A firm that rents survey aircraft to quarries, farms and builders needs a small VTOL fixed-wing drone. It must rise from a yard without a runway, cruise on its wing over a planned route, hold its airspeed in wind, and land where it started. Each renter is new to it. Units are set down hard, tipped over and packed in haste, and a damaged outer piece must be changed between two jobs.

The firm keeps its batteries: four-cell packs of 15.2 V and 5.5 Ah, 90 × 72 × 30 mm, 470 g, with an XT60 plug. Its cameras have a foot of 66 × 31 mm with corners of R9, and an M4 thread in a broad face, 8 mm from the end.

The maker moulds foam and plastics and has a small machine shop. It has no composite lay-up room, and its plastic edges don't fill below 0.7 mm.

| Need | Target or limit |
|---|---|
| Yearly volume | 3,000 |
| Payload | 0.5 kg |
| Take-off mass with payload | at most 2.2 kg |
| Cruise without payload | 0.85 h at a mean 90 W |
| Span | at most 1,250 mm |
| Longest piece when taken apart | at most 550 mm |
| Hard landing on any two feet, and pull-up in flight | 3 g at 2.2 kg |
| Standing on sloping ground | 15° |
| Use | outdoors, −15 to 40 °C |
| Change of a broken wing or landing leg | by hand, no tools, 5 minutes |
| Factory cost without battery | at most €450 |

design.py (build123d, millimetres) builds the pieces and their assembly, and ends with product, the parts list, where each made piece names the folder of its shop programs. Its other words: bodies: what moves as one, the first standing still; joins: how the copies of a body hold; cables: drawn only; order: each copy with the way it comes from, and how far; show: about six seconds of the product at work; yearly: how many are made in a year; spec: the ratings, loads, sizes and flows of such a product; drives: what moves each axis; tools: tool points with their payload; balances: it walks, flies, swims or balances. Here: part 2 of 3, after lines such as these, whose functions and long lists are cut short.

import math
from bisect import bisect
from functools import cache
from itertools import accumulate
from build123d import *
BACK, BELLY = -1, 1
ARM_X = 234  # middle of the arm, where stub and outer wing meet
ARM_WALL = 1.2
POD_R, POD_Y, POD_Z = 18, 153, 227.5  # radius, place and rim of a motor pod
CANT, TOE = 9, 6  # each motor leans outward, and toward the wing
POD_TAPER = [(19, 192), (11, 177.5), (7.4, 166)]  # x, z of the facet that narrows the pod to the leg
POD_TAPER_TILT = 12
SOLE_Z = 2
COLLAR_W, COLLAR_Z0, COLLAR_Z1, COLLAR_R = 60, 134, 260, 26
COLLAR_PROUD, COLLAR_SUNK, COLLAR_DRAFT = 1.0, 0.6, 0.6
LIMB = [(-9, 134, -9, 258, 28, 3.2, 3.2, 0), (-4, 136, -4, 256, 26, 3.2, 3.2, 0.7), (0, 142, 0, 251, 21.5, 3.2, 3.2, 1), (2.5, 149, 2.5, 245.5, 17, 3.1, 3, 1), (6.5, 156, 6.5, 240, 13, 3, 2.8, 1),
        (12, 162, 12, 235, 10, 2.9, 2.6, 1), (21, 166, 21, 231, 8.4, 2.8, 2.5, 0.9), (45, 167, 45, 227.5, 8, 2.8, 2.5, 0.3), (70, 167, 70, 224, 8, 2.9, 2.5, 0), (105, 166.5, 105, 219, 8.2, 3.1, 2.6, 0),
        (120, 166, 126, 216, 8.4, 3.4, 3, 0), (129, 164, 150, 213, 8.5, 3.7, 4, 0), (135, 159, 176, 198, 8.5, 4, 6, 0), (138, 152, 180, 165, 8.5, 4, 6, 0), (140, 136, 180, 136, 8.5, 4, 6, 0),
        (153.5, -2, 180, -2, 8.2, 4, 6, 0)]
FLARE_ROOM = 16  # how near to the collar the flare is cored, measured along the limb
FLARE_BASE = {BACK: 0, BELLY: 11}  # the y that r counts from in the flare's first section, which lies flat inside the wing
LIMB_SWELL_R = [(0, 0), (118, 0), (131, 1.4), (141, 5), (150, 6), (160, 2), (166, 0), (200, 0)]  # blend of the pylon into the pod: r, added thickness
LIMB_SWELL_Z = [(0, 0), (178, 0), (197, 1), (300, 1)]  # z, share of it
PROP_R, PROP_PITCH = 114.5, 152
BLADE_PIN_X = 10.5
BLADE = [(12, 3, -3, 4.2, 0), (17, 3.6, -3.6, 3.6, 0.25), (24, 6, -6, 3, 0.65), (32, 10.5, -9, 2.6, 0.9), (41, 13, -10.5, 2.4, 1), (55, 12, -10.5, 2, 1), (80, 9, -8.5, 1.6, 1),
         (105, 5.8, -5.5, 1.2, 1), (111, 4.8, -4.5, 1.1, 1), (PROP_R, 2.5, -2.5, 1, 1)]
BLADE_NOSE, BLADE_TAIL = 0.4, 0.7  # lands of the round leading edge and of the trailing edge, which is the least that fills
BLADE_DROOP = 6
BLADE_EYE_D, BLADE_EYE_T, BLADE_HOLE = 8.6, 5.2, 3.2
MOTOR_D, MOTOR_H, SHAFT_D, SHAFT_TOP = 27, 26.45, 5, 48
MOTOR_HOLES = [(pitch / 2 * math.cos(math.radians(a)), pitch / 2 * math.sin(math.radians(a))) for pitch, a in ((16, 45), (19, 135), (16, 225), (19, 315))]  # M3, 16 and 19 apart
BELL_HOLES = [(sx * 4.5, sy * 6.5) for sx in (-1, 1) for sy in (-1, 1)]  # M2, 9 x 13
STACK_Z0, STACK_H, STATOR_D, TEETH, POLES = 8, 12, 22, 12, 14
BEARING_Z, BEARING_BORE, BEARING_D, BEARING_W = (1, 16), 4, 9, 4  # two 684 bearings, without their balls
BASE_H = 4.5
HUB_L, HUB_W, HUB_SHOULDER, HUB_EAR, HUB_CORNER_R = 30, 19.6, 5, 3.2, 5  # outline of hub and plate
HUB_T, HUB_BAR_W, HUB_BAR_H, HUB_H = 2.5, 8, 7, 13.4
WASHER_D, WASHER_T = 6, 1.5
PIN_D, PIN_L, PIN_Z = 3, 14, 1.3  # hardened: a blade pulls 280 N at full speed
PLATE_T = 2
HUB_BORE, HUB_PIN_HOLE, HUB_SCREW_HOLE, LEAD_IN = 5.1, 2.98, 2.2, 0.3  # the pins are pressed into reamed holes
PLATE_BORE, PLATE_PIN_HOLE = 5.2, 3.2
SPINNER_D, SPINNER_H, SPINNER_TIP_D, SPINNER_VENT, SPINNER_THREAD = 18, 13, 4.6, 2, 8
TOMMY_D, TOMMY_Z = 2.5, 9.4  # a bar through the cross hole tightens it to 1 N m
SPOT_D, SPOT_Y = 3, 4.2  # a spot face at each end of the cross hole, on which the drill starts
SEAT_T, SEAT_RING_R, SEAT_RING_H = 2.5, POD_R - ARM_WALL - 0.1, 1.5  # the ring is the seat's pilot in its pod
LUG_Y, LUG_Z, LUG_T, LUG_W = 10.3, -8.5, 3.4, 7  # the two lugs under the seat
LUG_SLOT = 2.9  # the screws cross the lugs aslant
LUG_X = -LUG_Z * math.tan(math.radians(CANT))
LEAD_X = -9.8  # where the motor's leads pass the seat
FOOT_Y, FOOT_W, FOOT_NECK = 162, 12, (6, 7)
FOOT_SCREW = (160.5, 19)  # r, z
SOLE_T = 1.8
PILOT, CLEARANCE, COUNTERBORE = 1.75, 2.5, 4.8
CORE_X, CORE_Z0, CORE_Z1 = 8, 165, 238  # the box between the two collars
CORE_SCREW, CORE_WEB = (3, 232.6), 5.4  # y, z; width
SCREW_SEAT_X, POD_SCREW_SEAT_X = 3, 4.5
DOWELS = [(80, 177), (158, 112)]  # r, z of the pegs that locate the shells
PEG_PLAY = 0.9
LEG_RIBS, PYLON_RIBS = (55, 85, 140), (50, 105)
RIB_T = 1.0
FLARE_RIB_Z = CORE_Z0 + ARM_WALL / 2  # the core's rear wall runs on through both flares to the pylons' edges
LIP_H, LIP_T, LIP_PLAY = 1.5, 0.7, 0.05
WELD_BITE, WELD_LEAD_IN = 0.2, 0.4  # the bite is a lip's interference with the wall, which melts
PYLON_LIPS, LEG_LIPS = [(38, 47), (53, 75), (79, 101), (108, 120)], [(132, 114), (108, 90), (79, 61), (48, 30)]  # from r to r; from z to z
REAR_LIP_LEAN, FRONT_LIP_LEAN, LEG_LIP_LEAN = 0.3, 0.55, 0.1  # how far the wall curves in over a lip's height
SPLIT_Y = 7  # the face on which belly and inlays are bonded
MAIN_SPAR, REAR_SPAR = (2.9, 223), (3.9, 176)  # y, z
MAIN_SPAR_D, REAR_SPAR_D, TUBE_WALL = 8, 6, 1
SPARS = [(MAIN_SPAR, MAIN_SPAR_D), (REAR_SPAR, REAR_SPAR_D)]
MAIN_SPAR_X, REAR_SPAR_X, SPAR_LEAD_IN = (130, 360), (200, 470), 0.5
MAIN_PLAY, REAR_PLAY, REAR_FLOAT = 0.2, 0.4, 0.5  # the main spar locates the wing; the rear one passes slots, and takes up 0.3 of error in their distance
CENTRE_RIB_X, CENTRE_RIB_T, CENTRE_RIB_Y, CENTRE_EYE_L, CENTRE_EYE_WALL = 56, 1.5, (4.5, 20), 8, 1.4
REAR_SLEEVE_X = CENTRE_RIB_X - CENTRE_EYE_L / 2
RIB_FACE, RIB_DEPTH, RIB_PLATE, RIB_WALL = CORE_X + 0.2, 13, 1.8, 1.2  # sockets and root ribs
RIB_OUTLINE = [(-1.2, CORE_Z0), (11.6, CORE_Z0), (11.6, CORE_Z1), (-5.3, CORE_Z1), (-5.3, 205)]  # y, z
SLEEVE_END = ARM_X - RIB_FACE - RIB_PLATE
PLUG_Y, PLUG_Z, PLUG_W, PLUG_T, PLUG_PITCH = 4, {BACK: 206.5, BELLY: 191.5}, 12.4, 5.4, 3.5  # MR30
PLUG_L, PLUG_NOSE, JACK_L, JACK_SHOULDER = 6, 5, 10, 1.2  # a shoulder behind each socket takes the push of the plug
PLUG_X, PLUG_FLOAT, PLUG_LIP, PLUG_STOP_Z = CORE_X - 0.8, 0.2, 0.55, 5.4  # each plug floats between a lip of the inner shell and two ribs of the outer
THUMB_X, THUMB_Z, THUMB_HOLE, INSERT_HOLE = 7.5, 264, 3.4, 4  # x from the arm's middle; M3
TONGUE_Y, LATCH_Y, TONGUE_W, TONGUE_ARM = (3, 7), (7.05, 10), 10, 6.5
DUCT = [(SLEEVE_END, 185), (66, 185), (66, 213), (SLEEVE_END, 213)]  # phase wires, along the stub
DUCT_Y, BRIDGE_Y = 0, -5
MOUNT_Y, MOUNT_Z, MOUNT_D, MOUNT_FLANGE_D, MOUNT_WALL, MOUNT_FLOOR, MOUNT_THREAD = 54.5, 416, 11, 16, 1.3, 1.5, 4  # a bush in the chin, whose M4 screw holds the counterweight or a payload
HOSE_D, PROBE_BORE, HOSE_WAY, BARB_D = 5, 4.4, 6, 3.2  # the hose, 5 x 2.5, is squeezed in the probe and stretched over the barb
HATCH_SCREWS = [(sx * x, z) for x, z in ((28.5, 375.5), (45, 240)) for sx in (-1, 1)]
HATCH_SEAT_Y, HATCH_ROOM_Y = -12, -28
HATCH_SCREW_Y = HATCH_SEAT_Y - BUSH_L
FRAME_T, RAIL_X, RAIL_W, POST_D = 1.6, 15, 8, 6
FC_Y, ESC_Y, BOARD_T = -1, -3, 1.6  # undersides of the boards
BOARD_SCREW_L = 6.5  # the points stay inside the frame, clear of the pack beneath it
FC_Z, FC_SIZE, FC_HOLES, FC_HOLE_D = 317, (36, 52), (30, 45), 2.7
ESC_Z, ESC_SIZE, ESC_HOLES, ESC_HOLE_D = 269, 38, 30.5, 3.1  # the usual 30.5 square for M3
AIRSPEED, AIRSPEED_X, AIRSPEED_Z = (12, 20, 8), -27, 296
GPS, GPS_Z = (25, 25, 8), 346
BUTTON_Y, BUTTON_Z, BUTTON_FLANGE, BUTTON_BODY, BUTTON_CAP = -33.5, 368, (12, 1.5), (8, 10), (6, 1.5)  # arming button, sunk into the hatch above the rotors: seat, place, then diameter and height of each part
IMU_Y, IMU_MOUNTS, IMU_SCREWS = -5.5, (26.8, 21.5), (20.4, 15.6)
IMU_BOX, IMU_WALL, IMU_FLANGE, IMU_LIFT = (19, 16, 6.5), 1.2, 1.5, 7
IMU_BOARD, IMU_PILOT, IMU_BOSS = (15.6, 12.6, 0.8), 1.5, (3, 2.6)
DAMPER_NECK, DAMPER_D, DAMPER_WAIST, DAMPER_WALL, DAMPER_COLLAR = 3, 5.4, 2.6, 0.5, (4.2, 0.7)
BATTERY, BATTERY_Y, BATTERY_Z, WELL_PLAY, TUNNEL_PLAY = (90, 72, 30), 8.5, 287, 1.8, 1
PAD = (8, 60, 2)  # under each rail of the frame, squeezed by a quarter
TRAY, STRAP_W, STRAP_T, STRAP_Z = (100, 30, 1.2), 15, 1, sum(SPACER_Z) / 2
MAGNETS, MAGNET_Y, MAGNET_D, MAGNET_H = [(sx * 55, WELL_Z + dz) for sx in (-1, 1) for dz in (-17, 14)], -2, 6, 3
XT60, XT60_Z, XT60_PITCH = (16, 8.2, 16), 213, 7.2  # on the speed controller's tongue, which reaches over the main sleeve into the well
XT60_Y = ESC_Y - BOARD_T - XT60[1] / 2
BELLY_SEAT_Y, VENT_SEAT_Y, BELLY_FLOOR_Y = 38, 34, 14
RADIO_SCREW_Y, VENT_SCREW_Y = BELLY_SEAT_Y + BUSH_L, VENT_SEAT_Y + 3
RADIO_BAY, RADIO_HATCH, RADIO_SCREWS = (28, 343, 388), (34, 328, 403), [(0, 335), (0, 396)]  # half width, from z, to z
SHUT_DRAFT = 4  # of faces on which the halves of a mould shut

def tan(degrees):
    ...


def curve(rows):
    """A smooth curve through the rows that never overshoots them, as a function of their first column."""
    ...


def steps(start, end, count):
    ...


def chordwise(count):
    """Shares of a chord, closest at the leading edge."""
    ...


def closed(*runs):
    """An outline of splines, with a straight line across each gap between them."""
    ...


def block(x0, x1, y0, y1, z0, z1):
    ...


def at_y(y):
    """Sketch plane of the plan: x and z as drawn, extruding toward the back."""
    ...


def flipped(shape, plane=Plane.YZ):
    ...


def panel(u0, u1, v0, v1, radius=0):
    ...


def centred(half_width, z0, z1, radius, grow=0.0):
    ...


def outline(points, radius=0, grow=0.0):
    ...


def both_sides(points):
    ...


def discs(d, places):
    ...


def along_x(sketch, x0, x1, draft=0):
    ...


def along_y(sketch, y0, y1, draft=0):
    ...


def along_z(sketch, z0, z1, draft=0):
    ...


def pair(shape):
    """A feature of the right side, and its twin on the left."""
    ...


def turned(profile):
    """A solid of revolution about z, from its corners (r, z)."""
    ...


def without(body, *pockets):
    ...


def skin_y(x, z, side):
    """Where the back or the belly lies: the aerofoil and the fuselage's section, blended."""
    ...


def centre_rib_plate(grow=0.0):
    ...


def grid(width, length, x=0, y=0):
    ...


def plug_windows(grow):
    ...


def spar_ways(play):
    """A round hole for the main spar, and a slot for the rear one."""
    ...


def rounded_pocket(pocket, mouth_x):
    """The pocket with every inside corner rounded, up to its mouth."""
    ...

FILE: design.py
def end_rib(bores, tongue_y, reach, plugs):
    """A shallow box that closes the foam, with a tube for each spar and a strip out to the thumb screw"""
    back, floor, web = RIB_FACE + RIB_DEPTH, RIB_FACE + RIB_PLATE, 4.2 if plugs else 3.4
    with BuildPart() as rib:
        add(along_x(outline(RIB_OUTLINE, 2), RIB_FACE, back, 0.7))
        pocket = along_x(outline(RIB_OUTLINE, 2, -RIB_WALL), back, floor, 0.7)
        for (y, z), d in bores:
            pocket = pocket.cut(along_x(discs(d + 2.8, [(y, z)]), floor - 1, back + 1, 0.7), along_x(panel(-12, 18, z - 0.8, z + 0.8), floor - 1, back + 1, 0.7),
                                along_x(panel(-12, 18 if plugs else y, z - web, z + web), floor - 1, back + 1, 0.7))
        if plugs:
            pocket = pocket.cut(along_x(panel(PLUG_Y - PLUG_T / 2 - 1.5, PLUG_Y + PLUG_T / 2 + 1.5, PLUG_Z[BELLY] - PLUG_W / 2 - 1.5, PLUG_Z[BACK] + PLUG_W / 2 + 1.5, 2), floor - 1, RIB_FACE + JACK_L + JACK_SHOULDER, 0.7))
        add(rounded_pocket(pocket, back), mode=Mode.SUBTRACT)
        strip = panel(*tongue_y, CORE_Z1 - 1, THUMB_Z + TONGUE_W / 2)
        add(along_x(strip, RIB_FACE, RIB_FACE + TONGUE_ARM, 0.6))
        add(along_x(panel(*tongue_y, THUMB_Z - TONGUE_W / 2, THUMB_Z + TONGUE_W / 2), RIB_FACE, reach - TONGUE_W / 2, 0.6))
        for place, d in bores:
            add(along_x(discs(d + (0.3 if plugs else 0.45), [place]), back, floor if plugs else RIB_FACE, 0.55), mode=Mode.SUBTRACT)  # the spars are bonded in a jig
    return rib.part


@cache
def make_left_socket():
    with BuildPart() as socket:
        add(end_rib([(place, d + 2 * TUBE_WALL) for place, d in SPARS], TONGUE_Y, -THUMB_X, True))
        add(along_x(spar_ways(1.2), RIB_FACE, RIB_FACE + RIB_PLATE, 15), mode=Mode.SUBTRACT)  # each spar enters its sleeve through a funnel
        add(along_x(plug_windows(0.14), RIB_FACE, RIB_FACE + JACK_L, 0.55), mode=Mode.SUBTRACT)
        add(along_x(plug_windows(-PLUG_LIP), RIB_FACE, RIB_FACE + RIB_DEPTH), mode=Mode.SUBTRACT)
        add(along_y(discs(INSERT_HOLE, [(-THUMB_X, THUMB_Z)]), *TONGUE_Y), mode=Mode.SUBTRACT)
    return socket.part


def make_right_socket():
    return flipped(make_left_socket())


@cache
def make_right_root_rib():
    with BuildPart() as rib:
        add(end_rib(SPARS, LATCH_Y, THUMB_X, False))
        add(along_y(discs(THUMB_HOLE, [(THUMB_X, THUMB_Z)]), *LATCH_Y), mode=Mode.SUBTRACT)
    return rib.part


def make_left_root_rib():
    return flipped(make_right_root_rib())


def make_centre_rib():
    with BuildPart() as rib:
        add(along_x(centre_rib_plate(), -CENTRE_RIB_T / 2, CENTRE_RIB_T / 2))
        for place, d in SPARS:
            sleeve = d + 2 * TUBE_WALL
            add(pair(along_x(discs(sleeve + 2 * CENTRE_EYE_WALL + 0.2, [place]), 0, CENTRE_EYE_L / 2, 1)))
            add(along_x(discs(sleeve + 0.25, [place]), CENTRE_EYE_L / 2, -CENTRE_EYE_L / 2, 0.55), mode=Mode.SUBTRACT)
    return rib.part


def carbon_tube(d, bore, length, lead_in=0.0):
    with BuildPart() as tube:
        with BuildSketch(Plane.YZ):
            Circle(d / 2)
            Circle(bore / 2, mode=Mode.SUBTRACT)
        extrude(amount=length / 2, both=True)
        if lead_in:
            chamfer(tube.edges().filter_by(GeomType.CIRCLE).group_by(SortBy.RADIUS)[-1], lead_in)
    return tube.part


def make_main_sleeve():
    return carbon_tube(MAIN_SPAR_D + 2 * TUBE_WALL, MAIN_SPAR_D + MAIN_PLAY, 2 * SLEEVE_END)


def make_rear_sleeve():
    return carbon_tube(REAR_SPAR_D + 2 * TUBE_WALL, REAR_SPAR_D + REAR_PLAY, SLEEVE_END - REAR_SLEEVE_X)


def make_main_spar():
    return carbon_tube(MAIN_SPAR_D, MAIN_SPAR_D - 2 * TUBE_WALL, MAIN_SPAR_X[1] - MAIN_SPAR_X[0], SPAR_LEAD_IN)


def make_rear_spar():
    return carbon_tube(REAR_SPAR_D, REAR_SPAR_D - 2 * TUBE_WALL, REAR_SPAR_X[1] - REAR_SPAR_X[0], SPAR_LEAD_IN)


# ---------------------------------------------------------------- the arm's outer form
swell_r, swell_z = curve(LIMB_SWELL_R), curve(LIMB_SWELL_Z)


def collar_y(z, side, height):
    """The wing's curve at the arm, raised by a height."""
    return skin_y(ARM_X, z, side) + side * height


LIMB_LENGTHS = [0, *accumulate((math.dist(a[:2], b[:2]) + math.dist(a[2:4], b[2:4])) / 2 for a, b in zip(LIMB, LIMB[1:]))]
row_at = curve([(s, *row) for s, row in zip(LIMB_LENGTHS, LIMB)])


@cache
def limb(side, wall):
    """Half of a pylon with its flare and its leg, or the room in it."""
    lengths, sections = LIMB_LENGTHS, []
    spacing = curve([(0, 6), (lengths[5], 6), (lengths[8], 15), (lengths[10], 8), (lengths[13], 8), (lengths[-1], 24)])
    places = [0]
    while places[-1] < lengths[-1]:
        places.append(places[-1] + spacing(places[-1]))
    for s in places:
        s *= lengths[-1] / places[-1]
        r0, z0, r1, z1, half, full0, full1, follow = row_at(s)
        inset = thin = wall
        base = FLARE_BASE[side] * (1 - follow) if r0 < 0 else 0
        if wall and s < lengths[7]:  # the flare's skin lies aslant, and its room ends in a blunt edge
            s_room = max(s, FLARE_ROOM)
            a, b, here = row_at(s_room - 1), row_at(s_room + 1), row_at(s_room)
            z0, z1, half = here[1], here[3], here[4]
            inset, thin = wall * math.hypot(1, (b[1] - a[1]) / (b[0] - a[0])), wall * math.hypot(1, (b[4] - a[4]) / (b[0] - a[0]))
        width, past, run = math.hypot(r1 - r0, z1 - z0), 1.2 - wall / 6, []
        for k, turn in enumerate(steps(0, math.pi, 20)):
            full = full0 if turn < math.pi / 2 else full1
            ray = (abs(math.cos(turn)) ** full + abs(math.sin(turn)) ** full) ** (-1 / full)
            t = 0.5 - (0.5 - inset / width) * ray * math.cos(turn)
            r, z = r0 + (r1 - r0) * t, z0 + (z1 - z0) * t
            x = (half - thin + past + swell_r(r) * swell_z(z)) * ray * math.sin(turn) - past
            run.append((x, base + side * r + follow * collar_y(z, side, COLLAR_PROUD), z))
        sections.append(closed(run))
    return Solid.make_loft(sections)


def pod_rim(side, outward=1):
    """The leaning rim of a pod, in the arm's frame; outward is the sign of x toward the wing tip."""
    return Pos(0, side * POD_Y, POD_Z) * Rot(side * TOE, 0, 0) * Rot(0, outward * CANT, 0)


@cache
def limb_with_pod(side, wall):
    """The limb and its motor pod; the pod's round runs on as the crown of the leg."""
    centre = (0, side * POD_Y)
    with BuildPart() as pod:
        with BuildSketch(Plane.XY.offset(POD_TAPER[-1][1] + 3 + 2 * wall)), Locations(Location(centre, 180)):
            Circle(POD_R - wall)
        extrude(amount=80 + wall)
        with BuildSketch(at_y(side * POD_Y)) as facet:
            arc = [(x - wall * 0.9, z + wall * 0.45) for x, z in POD_TAPER]
            with BuildLine():
                ThreePointArc(*arc)
                Polyline(arc[-1], (arc[-1][0], 150), (30, 150), (30, arc[0][1]), arc[0])
            make_face()
        extrude(facet.sketch, amount=30, dir=(0, -side, tan(POD_TAPER_TILT)), both=True, mode=Mode.SUBTRACT)
    floor = SOLE_Z + (SOLE_T if wall else 0)
    with BuildPart() as crown:
        with BuildSketch(Plane.XZ.rotated((0, 0, 180))):
            with BuildLine():
                toe = RadiusArc((POD_R - wall - 3, floor - 0.5), (POD_R - wall, floor + 4), -5)
                Polyline(toe @ 1, (POD_R - wall, 270), (45, 270), (45, -10), (POD_R - wall - 3, -10), toe @ 0)
            make_face()
        revolve(axis=Axis.Z, revolution_arc=-side * 180)
    with BuildSketch() as sole:
        with BuildLine():
            heel = RadiusArc((5.5 - wall, floor + 0.2), (9.3 - wall, floor + 5), -7)
            Polyline(heel @ 1, (20, floor + 5), (20, -10), (-5.5 + wall, -10), (-5.5 + wall, floor - 0.2), heel @ 0)
        make_face()
    return limb(side, wall).cut(Pos(*centre) * crown.part).cut(along_y(sole.sketch, -200, 200)).fuse(pod.part)


def wing_seat(height, draft, side, x0=-5, x1=40):
    """All that lies on the wing's side of the collar's curve; the curve rises by the draft along x."""
    z0, z1 = COLLAR_Z0 - 6, COLLAR_Z1 + 5
    return Solid.make_loft([closed([(x, collar_y(z, side, height + x * tan(draft)), z) for z in steps(z0, z1, 12)], [(x, -side * 30, z1)], [(x, -side * 30, z0)]) for x in (x0, x1)], ruled=True)


def collar_outline(play=0.0):
    with BuildSketch() as outline, Locations((0, (COLLAR_Z0 + COLLAR_Z1) / 2)):
        RectangleRounded(COLLAR_W + 2 * play, COLLAR_Z1 - COLLAR_Z0 + 2 * play, COLLAR_R + play)
    return outline.sketch


@cache
def arm_side(side):
    """Collar, pylon, pod and leg on one side of the wing, solid, for x > 0."""
    flange = wing_seat(COLLAR_PROUD, -COLLAR_DRAFT, side) & along_y(collar_outline(), -25, 25)
    whole = limb_with_pod(side, 0).cut(wing_seat(0, 0, side, -6, 41)).fuse(flange)
    return whole.cut(wing_seat(-COLLAR_SUNK, COLLAR_DRAFT, side, -7, 42), block(-30, 0, -200, 200, -5, 300))


# ---------------------------------------------------------------- arm shells: each is built on the +x side of the seam
def pod_screws(side):
    """y, z of the two screws that pass through a motor seat's lugs."""
    return [tuple((pod_rim(side) * Pos(LUG_X, y, LUG_Z)).position)[1:] for y in (-LUG_Y, LUG_Y)]


POD_SCREWS = pod_screws(BACK) + pod_screws(BELLY)
ARM_SCREWS = [CORE_SCREW, *((side * FOOT_SCREW[0], FOOT_SCREW[1]) for side in (BACK, BELLY))]
ARM_PEGS = [(side * r, z) for r, z in DOWELS for side in (BACK, BELLY)]


@cache
def arm_body():
    with BuildPart() as body:
        add(along_x(panel(-7.5, 14, CORE_Z0, CORE_Z1), 0, CORE_X, 1))
        for side in (BACK, BELLY):
            add(arm_side(side))
    return body.part


@cache
def arm_hollow():
    """The room in a shell, with the ribs that both shells share"""
    with BuildPart() as room:
        add(along_x(panel(-12, 18, CORE_Z0 + ARM_WALL, CORE_Z1 - ARM_WALL), -1, CORE_X - ARM_WALL, 1))
        for side in (BACK, BELLY):
            add(limb_with_pod(side, ARM_WALL).cut(wing_seat(ARM_WALL - COLLAR_SUNK, COLLAR_DRAFT, side, -7, 42), block(-30, -0.5, -200, 200, -5, 300)))
        ribs = [along_x(panel(side * 130, side * 175, z - RIB_T / 2 - 0.1, z + RIB_T / 2 + 0.1), 10, 0.3, 0.6) for z in LEG_RIBS for side in (BACK, BELLY)]
        ribs += [along_x(panel(side * r - RIB_T / 2 - 0.1, side * r + RIB_T / 2 + 0.1, 160, 235), 10, 2.5, 0.6) for r in PYLON_RIBS for side in (BACK, BELLY)]
        ribs.append(along_x(panel(-40, 40, FLARE_RIB_Z - RIB_T / 2 - 0.1, FLARE_RIB_Z + RIB_T / 2 + 0.1), 15, -1, 0.6))
        add([*ribs, along_x(spar_ways(2.6), CORE_X, 0, 0.6), along_x(peg_seats(4.2), 10, 0, 0.6)], mode=Mode.SUBTRACT)
    return room.part


def peg_seats(d):
    """The first peg locates the shells; the others sit in slots that point at it."""
    (y0, z0), *others = ARM_PEGS
    with BuildSketch() as seats:
        add(discs(d, [(y0, z0)]))
        for y, z in others:
            with Locations((y, z)):
                SlotOverall(d + PEG_PLAY, d, rotation=math.degrees(math.atan2(z - z0, y - y0)))
    return seats.sketch


def pod_bosses(d, outward):
    """Bosses that end on the slanted faces of the seats' lugs."""
    return [along_x(discs(d, pod_screws(side)), POD_R, 0, 0.6).cut(pod_rim(side, outward) * block(outward * LUG_X - 5, outward * LUG_X + LUG_T / 2 + 0.03, -20, 20, -20, 0)) for side in (BACK, BELLY)]


def pod_mouths(outward):
    return [pod_rim(side, outward) * along_z(discs(2 * POD_R + 8, [(0, 0)]), 0, 35) for side in (BACK, BELLY)]


def plug_frame(wall):
    with BuildSketch() as frame, Locations((PLUG_Y, sum(PLUG_Z.values()) / 2)):
        RectangleRounded(PLUG_T + 2 * wall, PLUG_Z[BACK] - PLUG_Z[BELLY] + PLUG_W + 2 * wall, 1 + wall)
    return frame.sketch


def plug_stops(thickness, width):
    with BuildSketch() as stops, Locations(*((PLUG_Y, z + dz) for z in PLUG_Z.values() for dz in (-PLUG_STOP_Z, PLUG_STOP_Z))):
        Rectangle(width, thickness)
    return stops.sketch


def shell_openings():
    """The spars' bores and the slots for the feet."""
    half = FOOT_NECK[1] / 2 + 0.3
    slots = [along_x(panel(side * FOOT_Y - half, side * FOOT_Y + half, 0, SOLE_Z + SOLE_T + 1), -0.5, FOOT_NECK[0] / 2 + 0.1, SHUT_DRAFT) for side in (BACK, BELLY)]
    return [along_x(spar_ways(0.36), CORE_X + 1, 0, 0.55)], slots


def seam_lips(side):
    """The weld's lips on one side of the wing, which stand past the seam, and the ledges that they stand on"""
    rows = [row_at(s) for s in steps(LIMB_LENGTHS[6], LIMB_LENGTHS[-1], 200)]
    pylon, leg = [row for row in rows if row[0] < LIMB[11][0]], [row for row in rows[::-1] if row[1] < LIMB[13][1]]
    rear_z, front_z = (curve([(row[k] + side * row[-1] * collar_y(row[k + 1], side, COLLAR_PROUD), row[k + 1]) for row in pylon]) for k in (0, 2))
    inner_r = curve([row[1::-1] for row in leg])
    runs = [([(r, rear_z(r)) for r in span], REAR_LIP_LEAN) for span in PYLON_LIPS] + [([(r, front_z(r)) for r in span[::-1]], FRONT_LIP_LEAN) for span in PYLON_LIPS]  # the room lies to the left
    runs += [([(inner_r(z), z) for z in span], LEG_LIP_LEAN) for span in LEG_LIPS] + [([(POD_Y + POD_R, z) for z in span[::-1]], LEG_LIP_LEAN) for span in LEG_LIPS]
    lips, ledges, bitten = [], [], flipped(limb_with_pod(side, ARM_WALL - WELD_BITE))  # each lip is trimmed to the inner shell's room, widened by the bite
    for ends, lean in runs:
        start, end = (Vector(0, side * r, z) for r, z in ends[::side])
        frame, length = Plane(start, x_dir=(1, 0, 0), z_dir=end - start).location * Rot(0, 0, 180), (end - start).length  # x across the seam, y into the room
        face, tip = ARM_WALL - 2 * WELD_BITE, ARM_WALL + LIP_PLAY + lean
        back = tip + LIP_T
        lips.append(frame * along_z(outline([(0, face), (LIP_H - WELD_LEAD_IN, face), (LIP_H, tip), (LIP_H, back), (0, back + 0.03)]), 0.5, length - 0.5) & bitten)
        ledges.append(frame * along_z(outline([(0, 0.3), (0, back + 0.03), (-7.5, back + 0.15), (-7.5, 0.3)]), 0, length))
    return lips, ledges


@cache
def outer_shell_features():
    """The room with its bosses, the holes that open outward, and the plug stops and lips."""
    bores, slots = shell_openings()
    lips, ledges = (back + belly for back, belly in zip(seam_lips(BACK), seam_lips(BELLY)))
    with BuildPart() as room:
        add(arm_hollow())
        add([along_x(discs(4.9, ARM_SCREWS), 10, 0, 0.6), *pod_bosses(5.1, 1), along_x(plug_stops(RIB_T + 0.35, PLUG_T), 10, 0, 0.6), *ledges], mode=Mode.SUBTRACT)
        add([along_x(discs(PILOT, ARM_SCREWS), -0.2, 7.1, 0.55), along_x(discs(PILOT + 0.02, POD_SCREWS), 0, 11, 0.55), along_x(peg_seats(2.15), -0.2, 6), *slots])
    return room.part, bores, [along_x(plug_stops(RIB_T, PLUG_T - 0.4), 0, PLUG_L - PLUG_X + 0.1, 1), *lips]


@cache
def inner_shell_features():
    bores, slots = shell_openings()
    with BuildPart() as room:
        add(arm_hollow())
        add([along_x(discs(COUNTERBORE + 2.5, ARM_SCREWS), 10, 0, 0.6), *pod_bosses(COUNTERBORE + 2.6, -1), along_x(plug_frame(1.5), CORE_X, CORE_X - PLUG_L + 1, 0.6)], mode=Mode.SUBTRACT)
        add(along_x(panel(CORE_SCREW[0] - CORE_WEB / 2, CORE_SCREW[0] + CORE_WEB / 2, MAIN_SPAR[1], CORE_Z1), 10, 0, 0.6), mode=Mode.SUBTRACT)  # ties the screw's boss to tube and wall
        add([*slots, along_x(plug_windows(PLUG_FLOAT), 0, PLUG_X, 0.55)])
    holes = [along_x(discs(COUNTERBORE + 0.1, ARM_SCREWS), 10, SCREW_SEAT_X, 0.6), along_x(discs(COUNTERBORE + 0.2, POD_SCREWS), POD_R, POD_SCREW_SEAT_X, 0.6),
             along_x(discs(CLEARANCE, ARM_SCREWS + POD_SCREWS), 0, 6), along_x(plug_windows(-PLUG_LIP), CORE_X - PLUG_L, CORE_X + 1)]
    return room.part, bores + holes, [along_x(discs(2, ARM_PEGS), 0, -2.5, 2)]


def arm_shell(features, outward):
    room, holes, pegs = features
    with BuildPart() as shell:
        add(without(arm_body(), *pod_mouths(outward), room, *holes))
        add(pegs)
    return shell.part


@cache
def make_right_outer_shell():
    return arm_shell(outer_shell_features(), 1)


@cache
def make_left_inner_shell():
    return arm_shell(inner_shell_features(), -1)


def make_left_outer_shell():
    return flipped(make_right_outer_shell())


def make_right_inner_shell():
    return flipped(make_left_inner_shell())


def lug_slots():
    with BuildSketch() as slots, Locations((-LUG_Y, LUG_Z), (LUG_Y, LUG_Z)):
        SlotOverall(LUG_SLOT, CLEARANCE, rotation=90)
    return slots.sketch


def make_motor_seat():
    """Closes the pod; its origin lies on the pod's rim."""
    with BuildPart() as seat:
        with BuildSketch():
            Circle(POD_R + 0.2)
        extrude(amount=SEAT_T, taper=3)
        fillet(seat.faces().sort_by(Axis.Z)[-1].edges(), 0.6)
        add(turned([(SEAT_RING_R, 0), (SEAT_RING_R - 0.3, -SEAT_RING_H), (SEAT_RING_R - 1.2, -SEAT_RING_H), (SEAT_RING_R - 1.4, 0)]))
        with BuildSketch(), Locations((LUG_X, -LUG_Y), (LUG_X, LUG_Y)):
            RectangleRounded(LUG_T + 0.15, LUG_W, 0.6)
        extrude(amount=LUG_Z - 3.5, taper=0.5)
        with BuildSketch():
            Circle(3.5)
            with Locations(*MOTOR_HOLES):
                Circle(1.6)
            with Locations((LEAD_X, 0)):
                SlotOverall(7, 3.4, rotation=90)
        extrude(amount=SEAT_T, mode=Mode.SUBTRACT)
        add(along_x(lug_slots(), LUG_X - LUG_T, LUG_X + LUG_T), mode=Mode.SUBTRACT)
    return seat.part


def make_foot():
    sole, inside = SOLE_Z, SOLE_Z + SOLE_T + 0.25
    with BuildPart() as foot:
        with BuildSketch():
            RectangleRounded(FOOT_W - 1, FOOT_W, 3)
        extrude(amount=sole)
        chamfer(foot.faces().sort_by(Axis.Z)[0].edges(), 0.5)
        with BuildSketch(Plane.XY.offset(sole)):  # neck and head, trapped between the shells
            RectangleRounded(*FOOT_NECK, 1)
        extrude(amount=inside - sole)
        with BuildSketch(Plane.XY.offset(inside)):
            RectangleRounded(FOOT_NECK[0] + 2, FOOT_NECK[1] + 2.4, 2)
        extrude(amount=1.5)
    return foot.part


# ---------------------------------------------------------------- the blade's form
blade_at = curve(BLADE)


def blade_section(radius):
    """Leading and trailing edge, thickness and slope of the blade at a radius."""
    lead, trail, thick, share = blade_at(radius)
    return lead, trail, thick, tan(share * math.degrees(math.atan(PROP_PITCH / (2 * math.pi * max(radius, 30)))))


def blade_point(radius, along, face):
    """A point of the upper (1) or lower (-1) face or of the mean line (0), from the leading edge (0) to the trailing edge (1); the origin is on the pin."""
    lead, trail, thick, slope = blade_section(radius)
    y = lead + (trail - lead) * along
    camber = 0.16 * (lead - trail) * along * (1 - along) * blade_at(radius)[3]
    land = BLADE_NOSE + (BLADE_TAIL - BLADE_NOSE) * along
    half = land / 2 + (thick - land) / 2 * 2.6 * math.sqrt(along) * (1 - along)
    return radius - BLADE_PIN_X, y, y * slope + camber - BLADE_DROOP * (radius / PROP_R) ** 2 + face * half * math.hypot(1, slope)


BLADE_RADII = [12, 15, 18.5, 22.5, 27, 32, 38, 45, 54, 64, 75, 86, 95, 102, 107, 110.5, 113, PROP_R]


@cache
def blade_form():
    return Solid.make_loft([closed([blade_point(r, t, 1) for t in chordwise(8)], [blade_point(r, t, -1) for t in chordwise(8)[::-1]]) for r in BLADE_RADII])


@cache
def make_ccw_blade():
    with BuildPart() as blade:
        add(blade_form())
        Cylinder(BLADE_EYE_D / 2, BLADE_EYE_T, rotation=(0, 0, 180))
        Hole(BLADE_HOLE / 2)
    return blade.part


def make_cw_blade():
    return flipped(make_ccw_blade(), Plane.XZ)


# ---------------------------------------------------------------- rotor head
BLADE_PINS = [(-BLADE_PIN_X, 0), (BLADE_PIN_X, 0)]
HUB_CORNERS = both_sides([(HUB_SHOULDER, -HUB_W / 2), (HUB_L / 2, -HUB_EAR), (HUB_L / 2, HUB_EAR), (HUB_SHOULDER, HUB_W / 2)])


def make_propeller_hub():
    with BuildPart() as hub:
        with BuildSketch():
            Polygon(*HUB_CORNERS, align=None)
            fillet(vertices(), HUB_CORNER_R)
        extrude(amount=HUB_T)
        with BuildSketch():
            SlotCenterToCenter(2 * BLADE_PIN_X, HUB_BAR_W)
        extrude(amount=HUB_BAR_H)
        with BuildSketch():
            Circle(HUB_BAR_W / 2)
        extrude(amount=HUB_H)
        with Locations(Rot(180, 0, 0)):
            CounterSinkHole(HUB_BORE / 2, HUB_BORE / 2 + LEAD_IN, counter_sink_angle=90)
        with Locations(*((x, y, HUB_BAR_H) for x, y in BLADE_PINS)):
            CounterSinkHole(HUB_PIN_HOLE / 2, HUB_PIN_HOLE / 2 + LEAD_IN, counter_sink_angle=90)
        with Locations(*BELL_HOLES):
            Hole(HUB_SCREW_HOLE / 2)
    return hub.part


def make_hub_plate():
    with BuildPart() as plate:
        with BuildSketch():
            Polygon(*HUB_CORNERS, align=None)
            fillet(vertices(), HUB_CORNER_R)
            Circle(PLATE_BORE / 2, mode=Mode.SUBTRACT)
            with Locations(*BLADE_PINS):
                Circle(PLATE_PIN_HOLE / 2, mode=Mode.SUBTRACT)
        extrude(amount=PLATE_T)
    return plate.part


SPINNER_OGIVE = [(SPINNER_D / 2, 0), (6.9, 7), (SPINNER_TIP_D / 2, SPINNER_H)]  # r, z
SPINNER_TAP_DRILL, SPINNER_BORE = 4.2, 9.4


def make_spinner():
    with BuildPart() as spinner:
        with BuildSketch(Plane.XZ):
            with BuildLine():
                ThreePointArc(*SPINNER_OGIVE)
                cone = (SPINNER_TAP_DRILL - SPINNER_VENT) / 2 / tan(70)
                Polyline(SPINNER_OGIVE[-1], (SPINNER_VENT / 2, SPINNER_H), (SPINNER_VENT / 2, SPINNER_BORE + cone), (SPINNER_TAP_DRILL / 2, SPINNER_BORE), (SPINNER_TAP_DRILL / 2, SPINNER_THREAD),
                         (SHAFT_D / 2, SPINNER_THREAD), (SHAFT_D / 2, 0), SPINNER_OGIVE[0])  # M5
            make_face()
        revolve(axis=Axis.Z)
        with Locations(Plane.XZ.location * Pos(0, TOMMY_Z)):
            Hole(TOMMY_D / 2)
        for side in (-1, 1):
            add(along_y(discs(SPOT_D, [(0, TOMMY_Z)]), side * SPOT_Y, side * SPINNER_D / 2), mode=Mode.SUBTRACT)
    return spinner.part


# ---------------------------------------------------------------- motor, bought
TUBE_R = BEARING_D / 2 + 0.8


def make_motor_base():
    low, high = BEARING_Z
    with BuildPart() as base:
        with BuildSketch():
            Circle(7)
            for turn in (45, 135):
                SlotOverall(MOTOR_D - 1.5, 6.4, rotation=turn)
        extrude(amount=BASE_H)
        with BuildSketch():
            Circle(TUBE_R)
        extrude(amount=high + BEARING_W)
        add(turned([(0, 0), (BEARING_D / 2, 0), (BEARING_D / 2, low + BEARING_W), (3.9, low + BEARING_W), (3.9, high), (BEARING_D / 2, high), (BEARING_D / 2, MOTOR_H), (0, MOTOR_H)]), mode=Mode.SUBTRACT)
        with Locations(*MOTOR_HOLES):
            Hole(1.5)
    return base.part


@cache
def make_motor_stator():
    with BuildPart() as stator:
        with BuildSketch(Plane.XY.offset(STACK_Z0)):
            Circle(STATOR_D / 2)
            Circle(STATOR_D / 2 - 0.8, mode=Mode.SUBTRACT)
            with PolarLocations(STATOR_D / 2 - 0.5, TEETH, 180 / TEETH):
                Rectangle(2, 1.4, mode=Mode.SUBTRACT)
            with PolarLocations(8.3, TEETH):
                Rectangle(4.4, 1.5)
            Circle(6.5)
            Circle(TUBE_R, mode=Mode.SUBTRACT)
        extrude(amount=STACK_H)
    return stator.part

WINDING_Z = STACK_Z0 - 2.4


def make_motor_windings():
    with BuildPart() as coil:
        with BuildSketch(Plane.YZ.offset(6.7)), Locations((0, STACK_Z0 + STACK_H / 2)):
            RectangleRounded(3.3, STACK_H + 3.4, 1.5)
            Rectangle(1.5, STACK_H, mode=Mode.SUBTRACT)
        extrude(amount=3.3)
    with BuildPart() as windings:
        add(turned([(7, WINDING_Z), (9.8, WINDING_Z), (9.8, WINDING_Z + 1), (7, WINDING_Z + 1)]))
        with PolarLocations(0, TEETH):
            add(coil.part)
    return windings.part


CAN_R = MOTOR_D / 2 - 0.9


def make_motor_magnets():
    with BuildPart() as magnets:
        add(turned([(STATOR_D / 2 + 0.25, STACK_Z0), (CAN_R, STACK_Z0), (CAN_R, STACK_Z0 + STACK_H + 0.8), (STATOR_D / 2 + 0.25, STACK_Z0 + STACK_H + 0.8)]))
        with BuildSketch(Plane.XY.offset(STACK_Z0)), PolarLocations(12, POLES):
            Rectangle(3, 1.2)
        extrude(amount=STACK_H, mode=Mode.SUBTRACT)
    return magnets.part


def make_motor_bell():
    r, cap, (low, high) = MOTOR_D / 2, 22.6, BEARING_Z
    with BuildPart() as bell:
        add(turned([(0, 0.3), (2.7, 0.3), (2.7, low), (BEARING_BORE / 2, low), (BEARING_BORE / 2, high + BEARING_W), (2.7, high + BEARING_W), (2.7, cap), (CAN_R, cap), (CAN_R, BASE_H + 1), (r, BASE_H + 1),
                    (r, 19.4), (r - 0.3, 19.7), (r, 20), (r, 21.6), (r - 0.3, 21.9), (r, 22.2), (r, 24), (10.8, MOTOR_H), (SHAFT_D / 2, MOTOR_H), (SHAFT_D / 2, SHAFT_TOP - 0.4),
                    (SHAFT_D / 2 - 0.4, SHAFT_TOP), (0, SHAFT_TOP)]))
        with BuildSketch(Plane.XY.offset(cap)):
            with Locations(*BELL_HOLES):
                Circle(1)
            with PolarLocations(10.6, 6, 30):  # cooling windows
                SlotOverall(6, 2.4, rotation=90)
        extrude(amount=MOTOR_H - cap, mode=Mode.SUBTRACT)
    return bell.part


def make_bearing_outer_ring():
    return turned([(2.85, 0), (BEARING_D / 2, 0), (BEARING_D / 2, BEARING_W), (2.85, BEARING_W)])


def make_bearing_inner_ring():
    return turned([(BEARING_BORE / 2, 0), (2.8, 0), (2.8, BEARING_W), (BEARING_BORE / 2, BEARING_W)])


# ---------------------------------------------------------------- flight controller and inertial unit
IMU_MOUNT_PLACES = grid(*IMU_MOUNTS, 0, IMU_Y)
FC_CORNER = 3


def make_flight_controller():
    with BuildPart() as board:
        with BuildSketch():
            RectangleRounded(*FC_SIZE, FC_CORNER)
            with GridLocations(*FC_HOLES, 2, 2):
                Circle(FC_HOLE_D / 2, mode=Mode.SUBTRACT)
            with Locations(*IMU_MOUNT_PLACES):
                Circle(DAMPER_NECK / 2, mode=Mode.SUBTRACT)
        extrude(amount=BOARD_T)
    return board.part


IMU_CORNER = 2


def make_imu_board():
    with BuildPart() as board:
        with BuildSketch():
            RectangleRounded(*IMU_BOARD[:2], IMU_CORNER)
        extrude(amount=IMU_BOARD[2])
    return board.part


def imu_flange(ears, ear_d):
    with BuildSketch() as flange:
        RectangleRounded(IMU_BOX[0] + 0.6, IMU_BOX[1] + 0.6, 3.8)
        for turn in (1, -1):
            SlotCenterToCenter(math.hypot(*ears), min(ear_d, 4.6), rotation=turn * math.degrees(math.atan2(ears[1], ears[0])))
        if ear_d > 4.6:
            with GridLocations(*ears, 2, 2):
                Circle(ear_d / 2)
    return flange.sketch


def imu_notch():
    """The way out of the flat cable."""
    return block(-IMU_BOX[0] / 2 - 1, -IMU_BOX[0] / 2 + 2, -3.5, 3.5, 0, 2.4)


def make_imu_housing():
    width, length, height = IMU_BOX
    with BuildPart() as housing:
        extrude(imu_flange(IMU_MOUNTS, 6.6), amount=IMU_FLANGE, taper=1.5)
        with BuildSketch():
            RectangleRounded(width, length, 3.5)
        extrude(amount=height, taper=1.5)
        fillet(housing.faces().sort_by(Axis.Z)[-1].edges(), 1.2)
        with BuildSketch():
            RectangleRounded(width - 2 * IMU_WALL, length - 2 * IMU_WALL, 3.5 - IMU_WALL)
        extrude(amount=height - IMU_WALL, taper=1.5, mode=Mode.SUBTRACT)
        fillet(housing.faces().filter_by(Plane.XY).sort_by(Axis.Z)[-2].edges(), 0.5)
        with BuildSketch():
            with GridLocations(*IMU_MOUNTS, 2, 2):
                Circle(DAMPER_NECK / 2)
            with GridLocations(*IMU_SCREWS, 2, 2):
                Circle(0.95)
        extrude(amount=IMU_FLANGE, mode=Mode.SUBTRACT)
        add(imu_notch(), mode=Mode.SUBTRACT)
    return housing.part


def make_imu_base():
    with BuildPart() as base:
        extrude(imu_flange(IMU_SCREWS, IMU_BOSS[0] + 0.2), amount=-IMU_WALL)
        with BuildSketch(), GridLocations(*IMU_SCREWS, 2, 2):
            Circle(IMU_BOSS[0] / 2)
        extrude(amount=-IMU_BOSS[1], taper=2)
        with GridLocations(*IMU_SCREWS, 2, 2):
            Hole(IMU_PILOT / 2)
    return base.part


def make_imu_damper():
    """A hollow ball with a neck at each end; the tails that pull it into its holes are cut off."""
    neck, low, high, (collar, height) = DAMPER_NECK / 2, -BOARD_T, IMU_LIFT + IMU_FLANGE, DAMPER_COLLAR
    ball = [(DAMPER_WAIST / 2, height), (DAMPER_D / 2, IMU_LIFT / 2), (DAMPER_WAIST / 2, IMU_LIFT - height)]
    room = [(r - DAMPER_WALL, z) for r, z in ball]
    bore, rim = room[0][0], collar / 2
    with BuildPart() as damper:
        with BuildSketch(Plane.XZ):
            with BuildLine():
                ThreePointArc(*ball)
                ThreePointArc(*room)
                Polyline(room[0], (bore, low - 1.4), (neck, low - 1.4), (rim, low - 0.5), (rim, low), (neck, low), (neck, 0), (rim, 0), (rim, height), ball[0])
                Polyline(room[-1], (bore, high + 1.4), (neck, high + 1.4), (rim, high + 0.5), (rim, high), (neck, high), (neck, IMU_LIFT), (rim, IMU_LIFT), (rim, IMU_LIFT - height), ball[-1])
            make_face()
        revolve(axis=Axis.Z)
    return damper.part


# ---------------------------------------------------------------- bought units
def casing(width, length, height, radius=1.0):
    with BuildPart() as unit:
        with BuildSketch():
            RectangleRounded(width, length, radius)
        extrude(amount=height)
        chamfer(unit.faces().sort_by(Axis.Z)[-1].edges(), min(radius / 2, 1))
    return unit.part


# Signal plugs and sockets: JST GH, keyed and latched
GH_PITCH, GH_Y, GH_H, GH_FLOOR, GH_MATED = 1.25, (-1.75, 2.5), 4.05, 1.6, 7.3
GH_NAMES = {3: "Three-pole", 4: "Four-pole", 6: "Six-pole", 8: "Eight-pole", 10: "Ten-pole"}


@cache
def make_signal_socket(poles):
    half = GH_PITCH * (poles + 1) / 2
    with BuildPart() as socket:
        extrude(panel(-half - 1, half + 1, *GH_Y), amount=GH_H)
        add(block(-half - 0.05, half + 0.05, GH_Y[0] + 0.45, GH_Y[1] - 0.45, GH_FLOOR, GH_H), mode=Mode.SUBTRACT)
        add(block(-1.3, 1.3, 0, GH_Y[1], GH_FLOOR + 0.3, GH_FLOOR + 1.35), mode=Mode.SUBTRACT)  # window of the latch
    return socket.part


@cache
def make_signal_plug(poles):
    half, side, low = GH_PITCH * (poles + 1) / 2, GH_Y[1] - 0.5, GH_FLOOR + 0.4
    with BuildPart() as plug:
        add(block(-half, half, GH_Y[0] + 0.5, 1.1, GH_FLOOR, GH_MATED))
        add(along_x(outline([(1, GH_MATED), (1, GH_MATED - 0.6), (side - 0.4, GH_MATED - 0.6), (side - 0.4, low), (side, low), (side + 0.4, low + 0.9), (side, low + 0.9), (side, GH_MATED)]), -1.2, 1.2))  # latch
    return plug.part


# The speed controller comes with its heat sink and with a socket for every lead
ESC_TONGUE, ESC_SINK, ESC_FINS = (9, XT60_Z + XT60[2] / 2 - ESC_Z), (23, 23, 7), 8  # half width and end; width, length, height
ESC_OUTPUT_X, ESC_OUTPUT_Y, ESC_OUTPUT_H = 15.8, 6.4, 8
ESC_SOCKETS = {"signals": (Pos(5.1, 15.5, BOARD_T), 8), "voltage": (Pos(-7, 15.5, BOARD_T), 3)}  # only the voltage lead has three poles, so no other plug enters its socket


def make_speed_controller():
    with BuildPart() as unit:
        with BuildSketch():
            RectangleRounded(ESC_SIZE, ESC_SIZE, 3)
            add(centred(*ESC_TONGUE, 0, 1))
            with GridLocations(ESC_HOLES, ESC_HOLES, 2, 2):
                Circle(ESC_HOLE_D / 2, mode=Mode.SUBTRACT)
        extrude(amount=BOARD_T)
        with BuildSketch(Plane.XY.offset(BOARD_T)), GridLocations(3.9, 5, 6, 4):  # 24 power transistors
            Rectangle(3.2, 3.3)
        extrude(amount=0.9)
        with BuildSketch(Plane.XY.offset(BOARD_T)), Locations((0, -ESC_SIZE / 2 - 8)), GridLocations(9, 0, 2, 1):  # two capacitors
            Circle(4)
        extrude(amount=6.5)
        with BuildSketch(), GridLocations(10, 12, 2, 2):  # four controllers
            Rectangle(5, 5)
        extrude(amount=-1)
        add([place * make_signal_socket(poles) for place, poles in ESC_SOCKETS.values()])
    return unit.part


def make_heat_sink():
    width, length, height = ESC_SINK
    with BuildPart() as sink:
        Box(width, length, 1.2, align=(Align.CENTER, Align.CENTER, Align.MIN))
        with BuildSketch(), GridLocations((width - 0.8) / (ESC_FINS - 1), 0, ESC_FINS, 1):
            Rectangle(0.8, length)
        extrude(amount=height)
    return sink.part


RECEIVER, WIRELESS, ANTENNA = (20, 40, 10), (17, 38, 1.2), (3.6, 32)
BARB_X = 2.4
# Where the other units have their sockets
GPS_SOCKET, AIRSPEED_SOCKET = Pos(-3, -GPS[1] / 2, GPS[2] / 2) * Rot(90, 0, 0), Pos(0, -6, AIRSPEED[2])
RECEIVER_SOCKET, WIRELESS_SOCKET = Pos(0, -15.5, RECEIVER[2]), Pos(0, -15.5, WIRELESS[2])


def make_satellite_module():
    with BuildPart() as unit:
        add([casing(*GPS, 2), GPS_SOCKET * make_signal_socket(10)])
    return unit.part


def make_arming_button():
    """Its origin lies on the flange's seat."""
    (flange, height), (body, length), (cap, rise) = BUTTON_FLANGE, BUTTON_BODY, BUTTON_CAP
    return turned([(0, -length), (body / 2, -length), (body / 2, 0), (flange / 2, 0), (flange / 2, height), (cap / 2, height), (cap / 2, height + rise), (0, height + rise)])


def make_airspeed_sensor():
    with BuildPart() as unit:
        add([casing(*AIRSPEED), AIRSPEED_SOCKET * make_signal_socket(4)])
        add(along_y(discs(BARB_D, [(x, AIRSPEED[2] - 2.5) for x in (-BARB_X, BARB_X)]), 0, AIRSPEED[1] / 2 + 6))  # the second port is open to the bay
    return unit.part


def make_receiver():
    with BuildPart() as unit:
        add([casing(*RECEIVER, 2), RECEIVER_SOCKET * make_signal_socket(4)])
    return unit.part


def make_wireless_module():
    with BuildPart() as unit:
        add([casing(*WIRELESS, 1), WIRELESS_SOCKET * make_signal_socket(4)])
        add(block(-6, 6, -3, 12, WIRELESS[2], 3.6))
    return unit.part


def make_antenna():
    r, length = ANTENNA[0] / 2, ANTENNA[1]
    return turned([(0, 0), (0.9, 0), (r, 2), (r, length - 8), (0.7, length - 6), (0.7, length), (0, length)])


def make_battery():
    with BuildPart() as pack:
        Box(*BATTERY, align=(Align.CENTER, Align.CENTER, Align.MIN))
        fillet(pack.edges(), 2.5)
        add(block(-27, -12, -BATTERY[1] / 2, 6 - BATTERY[1] / 2, BATTERY[2] - 9, BATTERY[2] - 4), mode=Mode.SUBTRACT)  # balance socket, JST XH
    return pack.part


def make_battery_pad():
    with BuildPart() as pad:
        Box(*PAD, align=(Align.CENTER, Align.CENTER, Align.MIN))
    return pad.part


def make_battery_strap():
    with BuildPart() as strap:
        with BuildSketch(Plane.XZ), Locations((0, (BATTERY[2] - TRAY[2]) / 2)):
            RectangleRounded(BATTERY[0] + 2 * STRAP_T, BATTERY[2] + TRAY[2] + 2 * STRAP_T, 1.2)
            RectangleRounded(BATTERY[0], BATTERY[2] + TRAY[2], 0.2, mode=Mode.SUBTRACT)
        extrude(amount=STRAP_W / 2, both=True)
    return strap.part


def xt60_section(inset):
    """Keyed by two cut corners."""
    w, t = XT60[0] / 2 - inset, XT60[1] / 2 - inset
    return outline([(-w, -t), (w - 2, -t), (w, 2 - t), (w, t - 2), (w - 2, t), (-w, t)])


def make_xt60_socket():
    with BuildPart() as socket:
        extrude(xt60_section(0), amount=XT60[2])
        extrude(xt60_section(0.9), amount=7, mode=Mode.SUBTRACT)
    return socket.part


def make_xt60_plug():
    with BuildPart() as plug:
        extrude(xt60_section(0), amount=-10)
        extrude(xt60_section(0.88), amount=7)  # a light push fit in the shroud
    return plug.part


def mr30_section(inset):
    return panel(-PLUG_T / 2 + inset, PLUG_T / 2 - inset, -PLUG_W / 2 + inset, PLUG_W / 2 - inset, 1 - inset / 2)


def make_mr30_socket(length=JACK_L):
    return without(along_x(mr30_section(0), 0, length), along_x(mr30_section(0.7), 0, PLUG_NOSE + 0.3))


def make_mr30_plug():
    with BuildPart() as plug:
        add(along_x(mr30_section(0), 0, -PLUG_L))
        add(along_x(mr30_section(0.68), 0, PLUG_NOSE))
    return plug.part


def make_magnet():
    with BuildPart() as magnet:
        Cylinder(MAGNET_D / 2, MAGNET_H, align=(Align.CENTER, Align.CENTER, Align.MIN))
        chamfer(magnet.edges().filter_by(GeomType.CIRCLE), 0.15)
    return magnet.part


def make_blade_pin():
    with BuildPart() as pin:
        Cylinder(PIN_D / 2, PIN_L, align=(Align.CENTER, Align.CENTER, Align.MIN))
        chamfer(pin.edges().filter_by(GeomType.CIRCLE), 0.3)
    return pin.part


def make_friction_washer():  # squeezed by a fifth between hub and blade
    return turned([(BLADE_HOLE / 2, 0), (WASHER_D / 2, 0), (WASHER_D / 2, WASHER_T), (BLADE_HOLE / 2, WASHER_T)])


def make_insert():
    return turned([(1.5, 0), (2, 0), (2, -4), (1.5, -4)])


def tapping_screw(d, length, head, height):
    with BuildPart() as screw:
        add(turned([(0, -length), (0.1 * d, -length), (d / 2, 0.8 * d - length), (d / 2, 0), (head / 2, 0), (head / 2, 0.58 * height), (head / 3, height), (0, height)]))
        for turn in (0, 90):
            with Locations(Location((0, 0, height), (0, 0, turn))):
                Box(head / 2, head / 8, height, mode=Mode.SUBTRACT)
    return screw.part


def socket_screw(d, length, head, height, crown, key):
    with BuildPart() as screw:
        add(turned([(0, -length), (0.38 * d, -length), (d / 2, 0.12 * d - length), (d / 2, 0), (head / 2, 0), (head / 2, height - (head - crown) * 0.4), (crown / 2, height), (0, height)]))
        with BuildSketch(Plane.XY.offset(height)):
            RegularPolygon(key / 2, 6, major_radius=False)
        extrude(amount=-0.6 * height, mode=Mode.SUBTRACT)
    return screw.part


def make_short_screw():
    return tapping_screw(2.2, 9.5, 4.2, 1.8)


def make_long_screw():
    return tapping_screw(2.2, 13, 4.2, 1.8)


def make_board_screw():
    return tapping_screw(2.2, BOARD_SCREW_L, 4.2, 1.8)


def make_imu_screw():
    return tapping_screw(1.7, 4, 3.2, 1.4)


def make_motor_screw():
    return socket_screw(3, 6, 5.7, 1.65, 2.6, 2)


def make_payload_screw():
    return socket_screw(MOUNT_THREAD, 8, 7.6, 2.2, 3.1, 2.5)


def make_hub_screw():
    return socket_screw(2, 6, 3.8, 2, 3.5, 1.5)


def make_thumb_screw():
    head, disc, height, collar, length = 12, 2.5, 7.5, 6, 8
    with BuildPart() as screw:
        add(turned([(0, -length), (1.2, -length), (1.5, 0.3 - length), (1.5, 0), (collar / 2, 0), (collar / 2, height - disc), (head / 2, height - disc), (head / 2, height - 0.3), (head / 2 - 0.3, height), (0, height)]))
        with Locations((0, 0, height - disc / 2)), PolarLocations(head / 2, 34):
            Box(0.6, 0.6, disc, rotation=(0, 0, 45), mode=Mode.SUBTRACT)  # straight knurl
    return screw.part


# ---------------------------------------------------------------- where everything stands
LEFT, RIGHT = -1, 1
SIDES = {RIGHT: "Right", LEFT: "Left"}
# Name, side of the span, side of the wing, 1 if it turns anticlockwise seen from the nose, where its hub points, how far each blade is folded
ROTORS = [("front left", LEFT, BACK, 1, 8, (11, -11)), ("front right", RIGHT, BACK, -1, -14, (0, 0)), ("rear right", RIGHT, BELLY, 1, 4, (-42, 42)), ("rear left", LEFT, BELLY, -1, 15, (0, 0))]


def facing_back(x, y, z):
    """z toward the back, y toward the nose."""
    return Pos(x, y, z) * Rot(90, 0, 0)


def facing_belly(x, y, z):
    return Pos(x, y, z) * Rot(-90, 0, 0)


def facing_span(x, y, z, way):
    return Pos(x, y, z) * Rot(0, way * 90, 0)


def rim_place(wing, side):
    return Pos(wing * ARM_X, 0, 0) * pod_rim(side, wing) * Rot(0, 0, 0 if wing == RIGHT else 180)


def outward(wing, x, y, z):
    """x toward the wing's tip."""
    return Pos(wing * x, y, z) * Rot(0, 0, 0 if wing == RIGHT else 180)


SEATS = [rim_place(wing, side) for _, wing, side, *_ in ROTORS]
MOTORS = [seat * Pos(0, 0, SEAT_T) for seat in SEATS]
BELLS = [Pos(wing * ARM_X, 0, 0) * pod_rim(side, wing) * Pos(0, 0, SEAT_T) * Rot(0, 0, turn) for _, wing, side, _, turn, _ in ROTORS]
HUBS = [bell * Pos(0, 0, MOTOR_H) for bell in BELLS]
BLADE_Z = HUB_H - 0.04 - BLADE_EYE_T / 2
BLADES = [[hub * Rot(0, 0, 180 * k) * Pos(BLADE_PIN_X, 0, BLADE_Z) * Rot(0, 0, fold) for k, fold in enumerate(rotor[5])] for hub, rotor in zip(HUBS, ROTORS)]
PLUGS = [(wing, side) for wing in SIDES for side in (BACK, BELLY)]
FC, ESC = facing_back(0, FC_Y, FC_Z), facing_back(0, ESC_Y, ESC_Z)
OUTPUT_Y = ESC_Y - BOARD_T - ESC_OUTPUT_H
OUTPUTS = [Pos(wing * ESC_OUTPUT_X, OUTPUT_Y, ESC_Z + side * ESC_OUTPUT_Y) * Rot(0, 0, 90) for wing, side in PLUGS]
IMU = FC * Pos(0, IMU_Y, BOARD_T + IMU_LIFT)
PACK = facing_back(0, BATTERY_Y + BATTERY[2], BATTERY_Z)
MOUNT = facing_belly(0, MOUNT_Y, MOUNT_Z)
BUSHES = [facing_back(x, HATCH_SCREW_Y, z) for x, z in HATCH_SCREWS] + [facing_belly(x, RADIO_SCREW_Y, z) for x, z in RADIO_SCREWS]
XT60_PLACE = Pos(0, XT60_Y, XT60_Z)
GPS_PLACE, AIRSPEED_PLACE = facing_back(0, HATCH_ROOM_Y + GPS[2], GPS_Z), facing_back(AIRSPEED_X, SPLIT_Y - FRAME_T, AIRSPEED_Z)
BUTTON_PLACE = facing_back(0, BUTTON_Y, BUTTON_Z)
RECEIVER_PLACE, WIRELESS_PLACE = (facing_belly(x, BELLY_FLOOR_Y, sum(RADIO_BAY[1:]) / 2) for x in (-17, 19))
ANTENNAS = [Pos(27, SPLIT_Y - ANTENNA[0] / 2, 325), facing_span(-16, HATCH_ROOM_Y + ANTENNA[0] / 2, 285, 1)]
# Sockets on top of the flight controller: x, y, turn, poles
FC_SOCKETS = {"J3": (5.1, -21.9, 0, 8), "J4": (-5.6, 21.9, 0, 6), "J5": (-8.4, 14.6, 0, 10), "J7": (5.3, 21.9, 0, 4), "J9": (-14.2, IMU_Y, 90, 6), "J11": (-7, -21.9, 0, 3)}
FC_FLAT_CABLE_X = 12.3
BOARD_SOCKETS = {name: (FC * Pos(x, y, BOARD_T) * Rot(0, 0, turn), poles) for name, (x, y, turn, poles) in FC_SOCKETS.items()}
SIGNAL_PLUGS = {**{name: socket for name, socket in BOARD_SOCKETS.items() if name != "J9"}, **{name: (ESC * place, poles) for name, (place, poles) in ESC_SOCKETS.items()},
                "satellite": (GPS_PLACE * GPS_SOCKET, 10), "airspeed": (AIRSPEED_PLACE * AIRSPEED_SOCKET, 4), "receiver": (RECEIVER_PLACE * RECEIVER_SOCKET, 4), "wireless": (WIRELESS_PLACE * WIRELESS_SOCKET, 4)}


def with_poles(connectors, poles):
    return [place for place, count in connectors.values() if count == poles]


# ---------------------------------------------------------------- wiring
def point(place, x=0.0, y=0.0, z=0.0):
    return tuple((place * Pos(x, y, z)).position)


def lead(d, colour, *points):
    """A cable through the points; it leaves and arrives along its first and last stretch."""
    p = [Vector(q) for q in points]
    legs = [(b - a) / (b - a).length ** 2 for a, b in zip(p, p[1:])]  # the shorter stretch has more say in the direction
    ways = [way.normalized() for way in (legs[0], *(a + b for a, b in zip(legs, legs[1:])), legs[-1])]
    return {"d": d, "finish": colour, "through": [["airframe", [round(v, 2) for v in q], [round(v, 3) for v in way]] for q, way in zip(p, ways)]}


def loom(colours, step, start, end, *way):
    """Signal wires from plug to plug. Start and end give the plug and the pole of each wire; between them each wire lies a step from the last."""
    def ends(name, pole):
        place, poles = SIGNAL_PLUGS[name]
        return [point(place, (pole - (poles + 1) / 2) * GH_PITCH, 0, GH_MATED + rise) for rise in (0, 1)]

    return [lead(SIGNAL_D, f"{colour} plastic", *ends(start[0], start[1][k]), *(Vector(q) + Vector(step) * (k - (len(colours) - 1) / 2) for q in way), *ends(end[0], end[1][k])[::-1])
            for k, colour in enumerate(colours)]


SIGNAL_D, FLAT, SLANTED = 0.6, (GH_PITCH, 0, 0), (0.65, 0, 0.65)
PHASE_D, PHASE_COLOURS, BATTERY_LEAD_D = 1.5, ("black rubber", "red rubber", "yellow rubber"), 4.4


def stub_lead(wing, k):
    """One of the six phase wires from the plugs on the speed controller to the sockets at the end of a stub; k counts from the tail."""
    jack_x, row, side, pole = ARM_X - RIB_FACE - JACK_L, (k - 2.5) * 1.75, BELLY if k < 3 else BACK, (k % 3 - 1) * PLUG_PITCH
    jack_z, plug_z, over = PLUG_Z[side] + pole, ESC_Z - side * ESC_OUTPUT_Y + pole, BRIDGE_Y + 1.6
    duct_z, bridge_x, plug_y = (DUCT[0][1] + DUCT[-1][1]) / 2 + row, 68.5 + row, OUTPUT_Y - PLUG_L
    way = [(jack_x, PLUG_Y, jack_z), (jack_x - 8, PLUG_Y, jack_z), (178, PLUG_Y, duct_z), (160, PLUG_Y, duct_z), (95, PLUG_Y, duct_z), (81, PLUG_Y - 1, duct_z), (71.8 + 0.72 * row, 0.5, 202 + 0.72 * row),
           (bridge_x, over + 0.6, 212), (bridge_x, over, 220), (bridge_x - 0.5, over, 230 + 0.4 * row), (57 + 0.75 * row, over, 246 + 0.65 * row), (43 + 0.75 * row, over, 262 + 0.65 * row),
           (33, over - 0.8, (3 * plug_z + 262) / 4), (27.5, -10, plug_z), (ESC_OUTPUT_X + 10.6, plug_y - 0.5, plug_z), (ESC_OUTPUT_X + 5.3, plug_y - 5.8, plug_z), (ESC_OUTPUT_X, plug_y - 0.6, plug_z), (ESC_OUTPUT_X, plug_y, plug_z)]
    return lead(PHASE_D, PHASE_COLOURS[k % 3], *((wing * x, y, z) for x, y, z in way[::-1]))
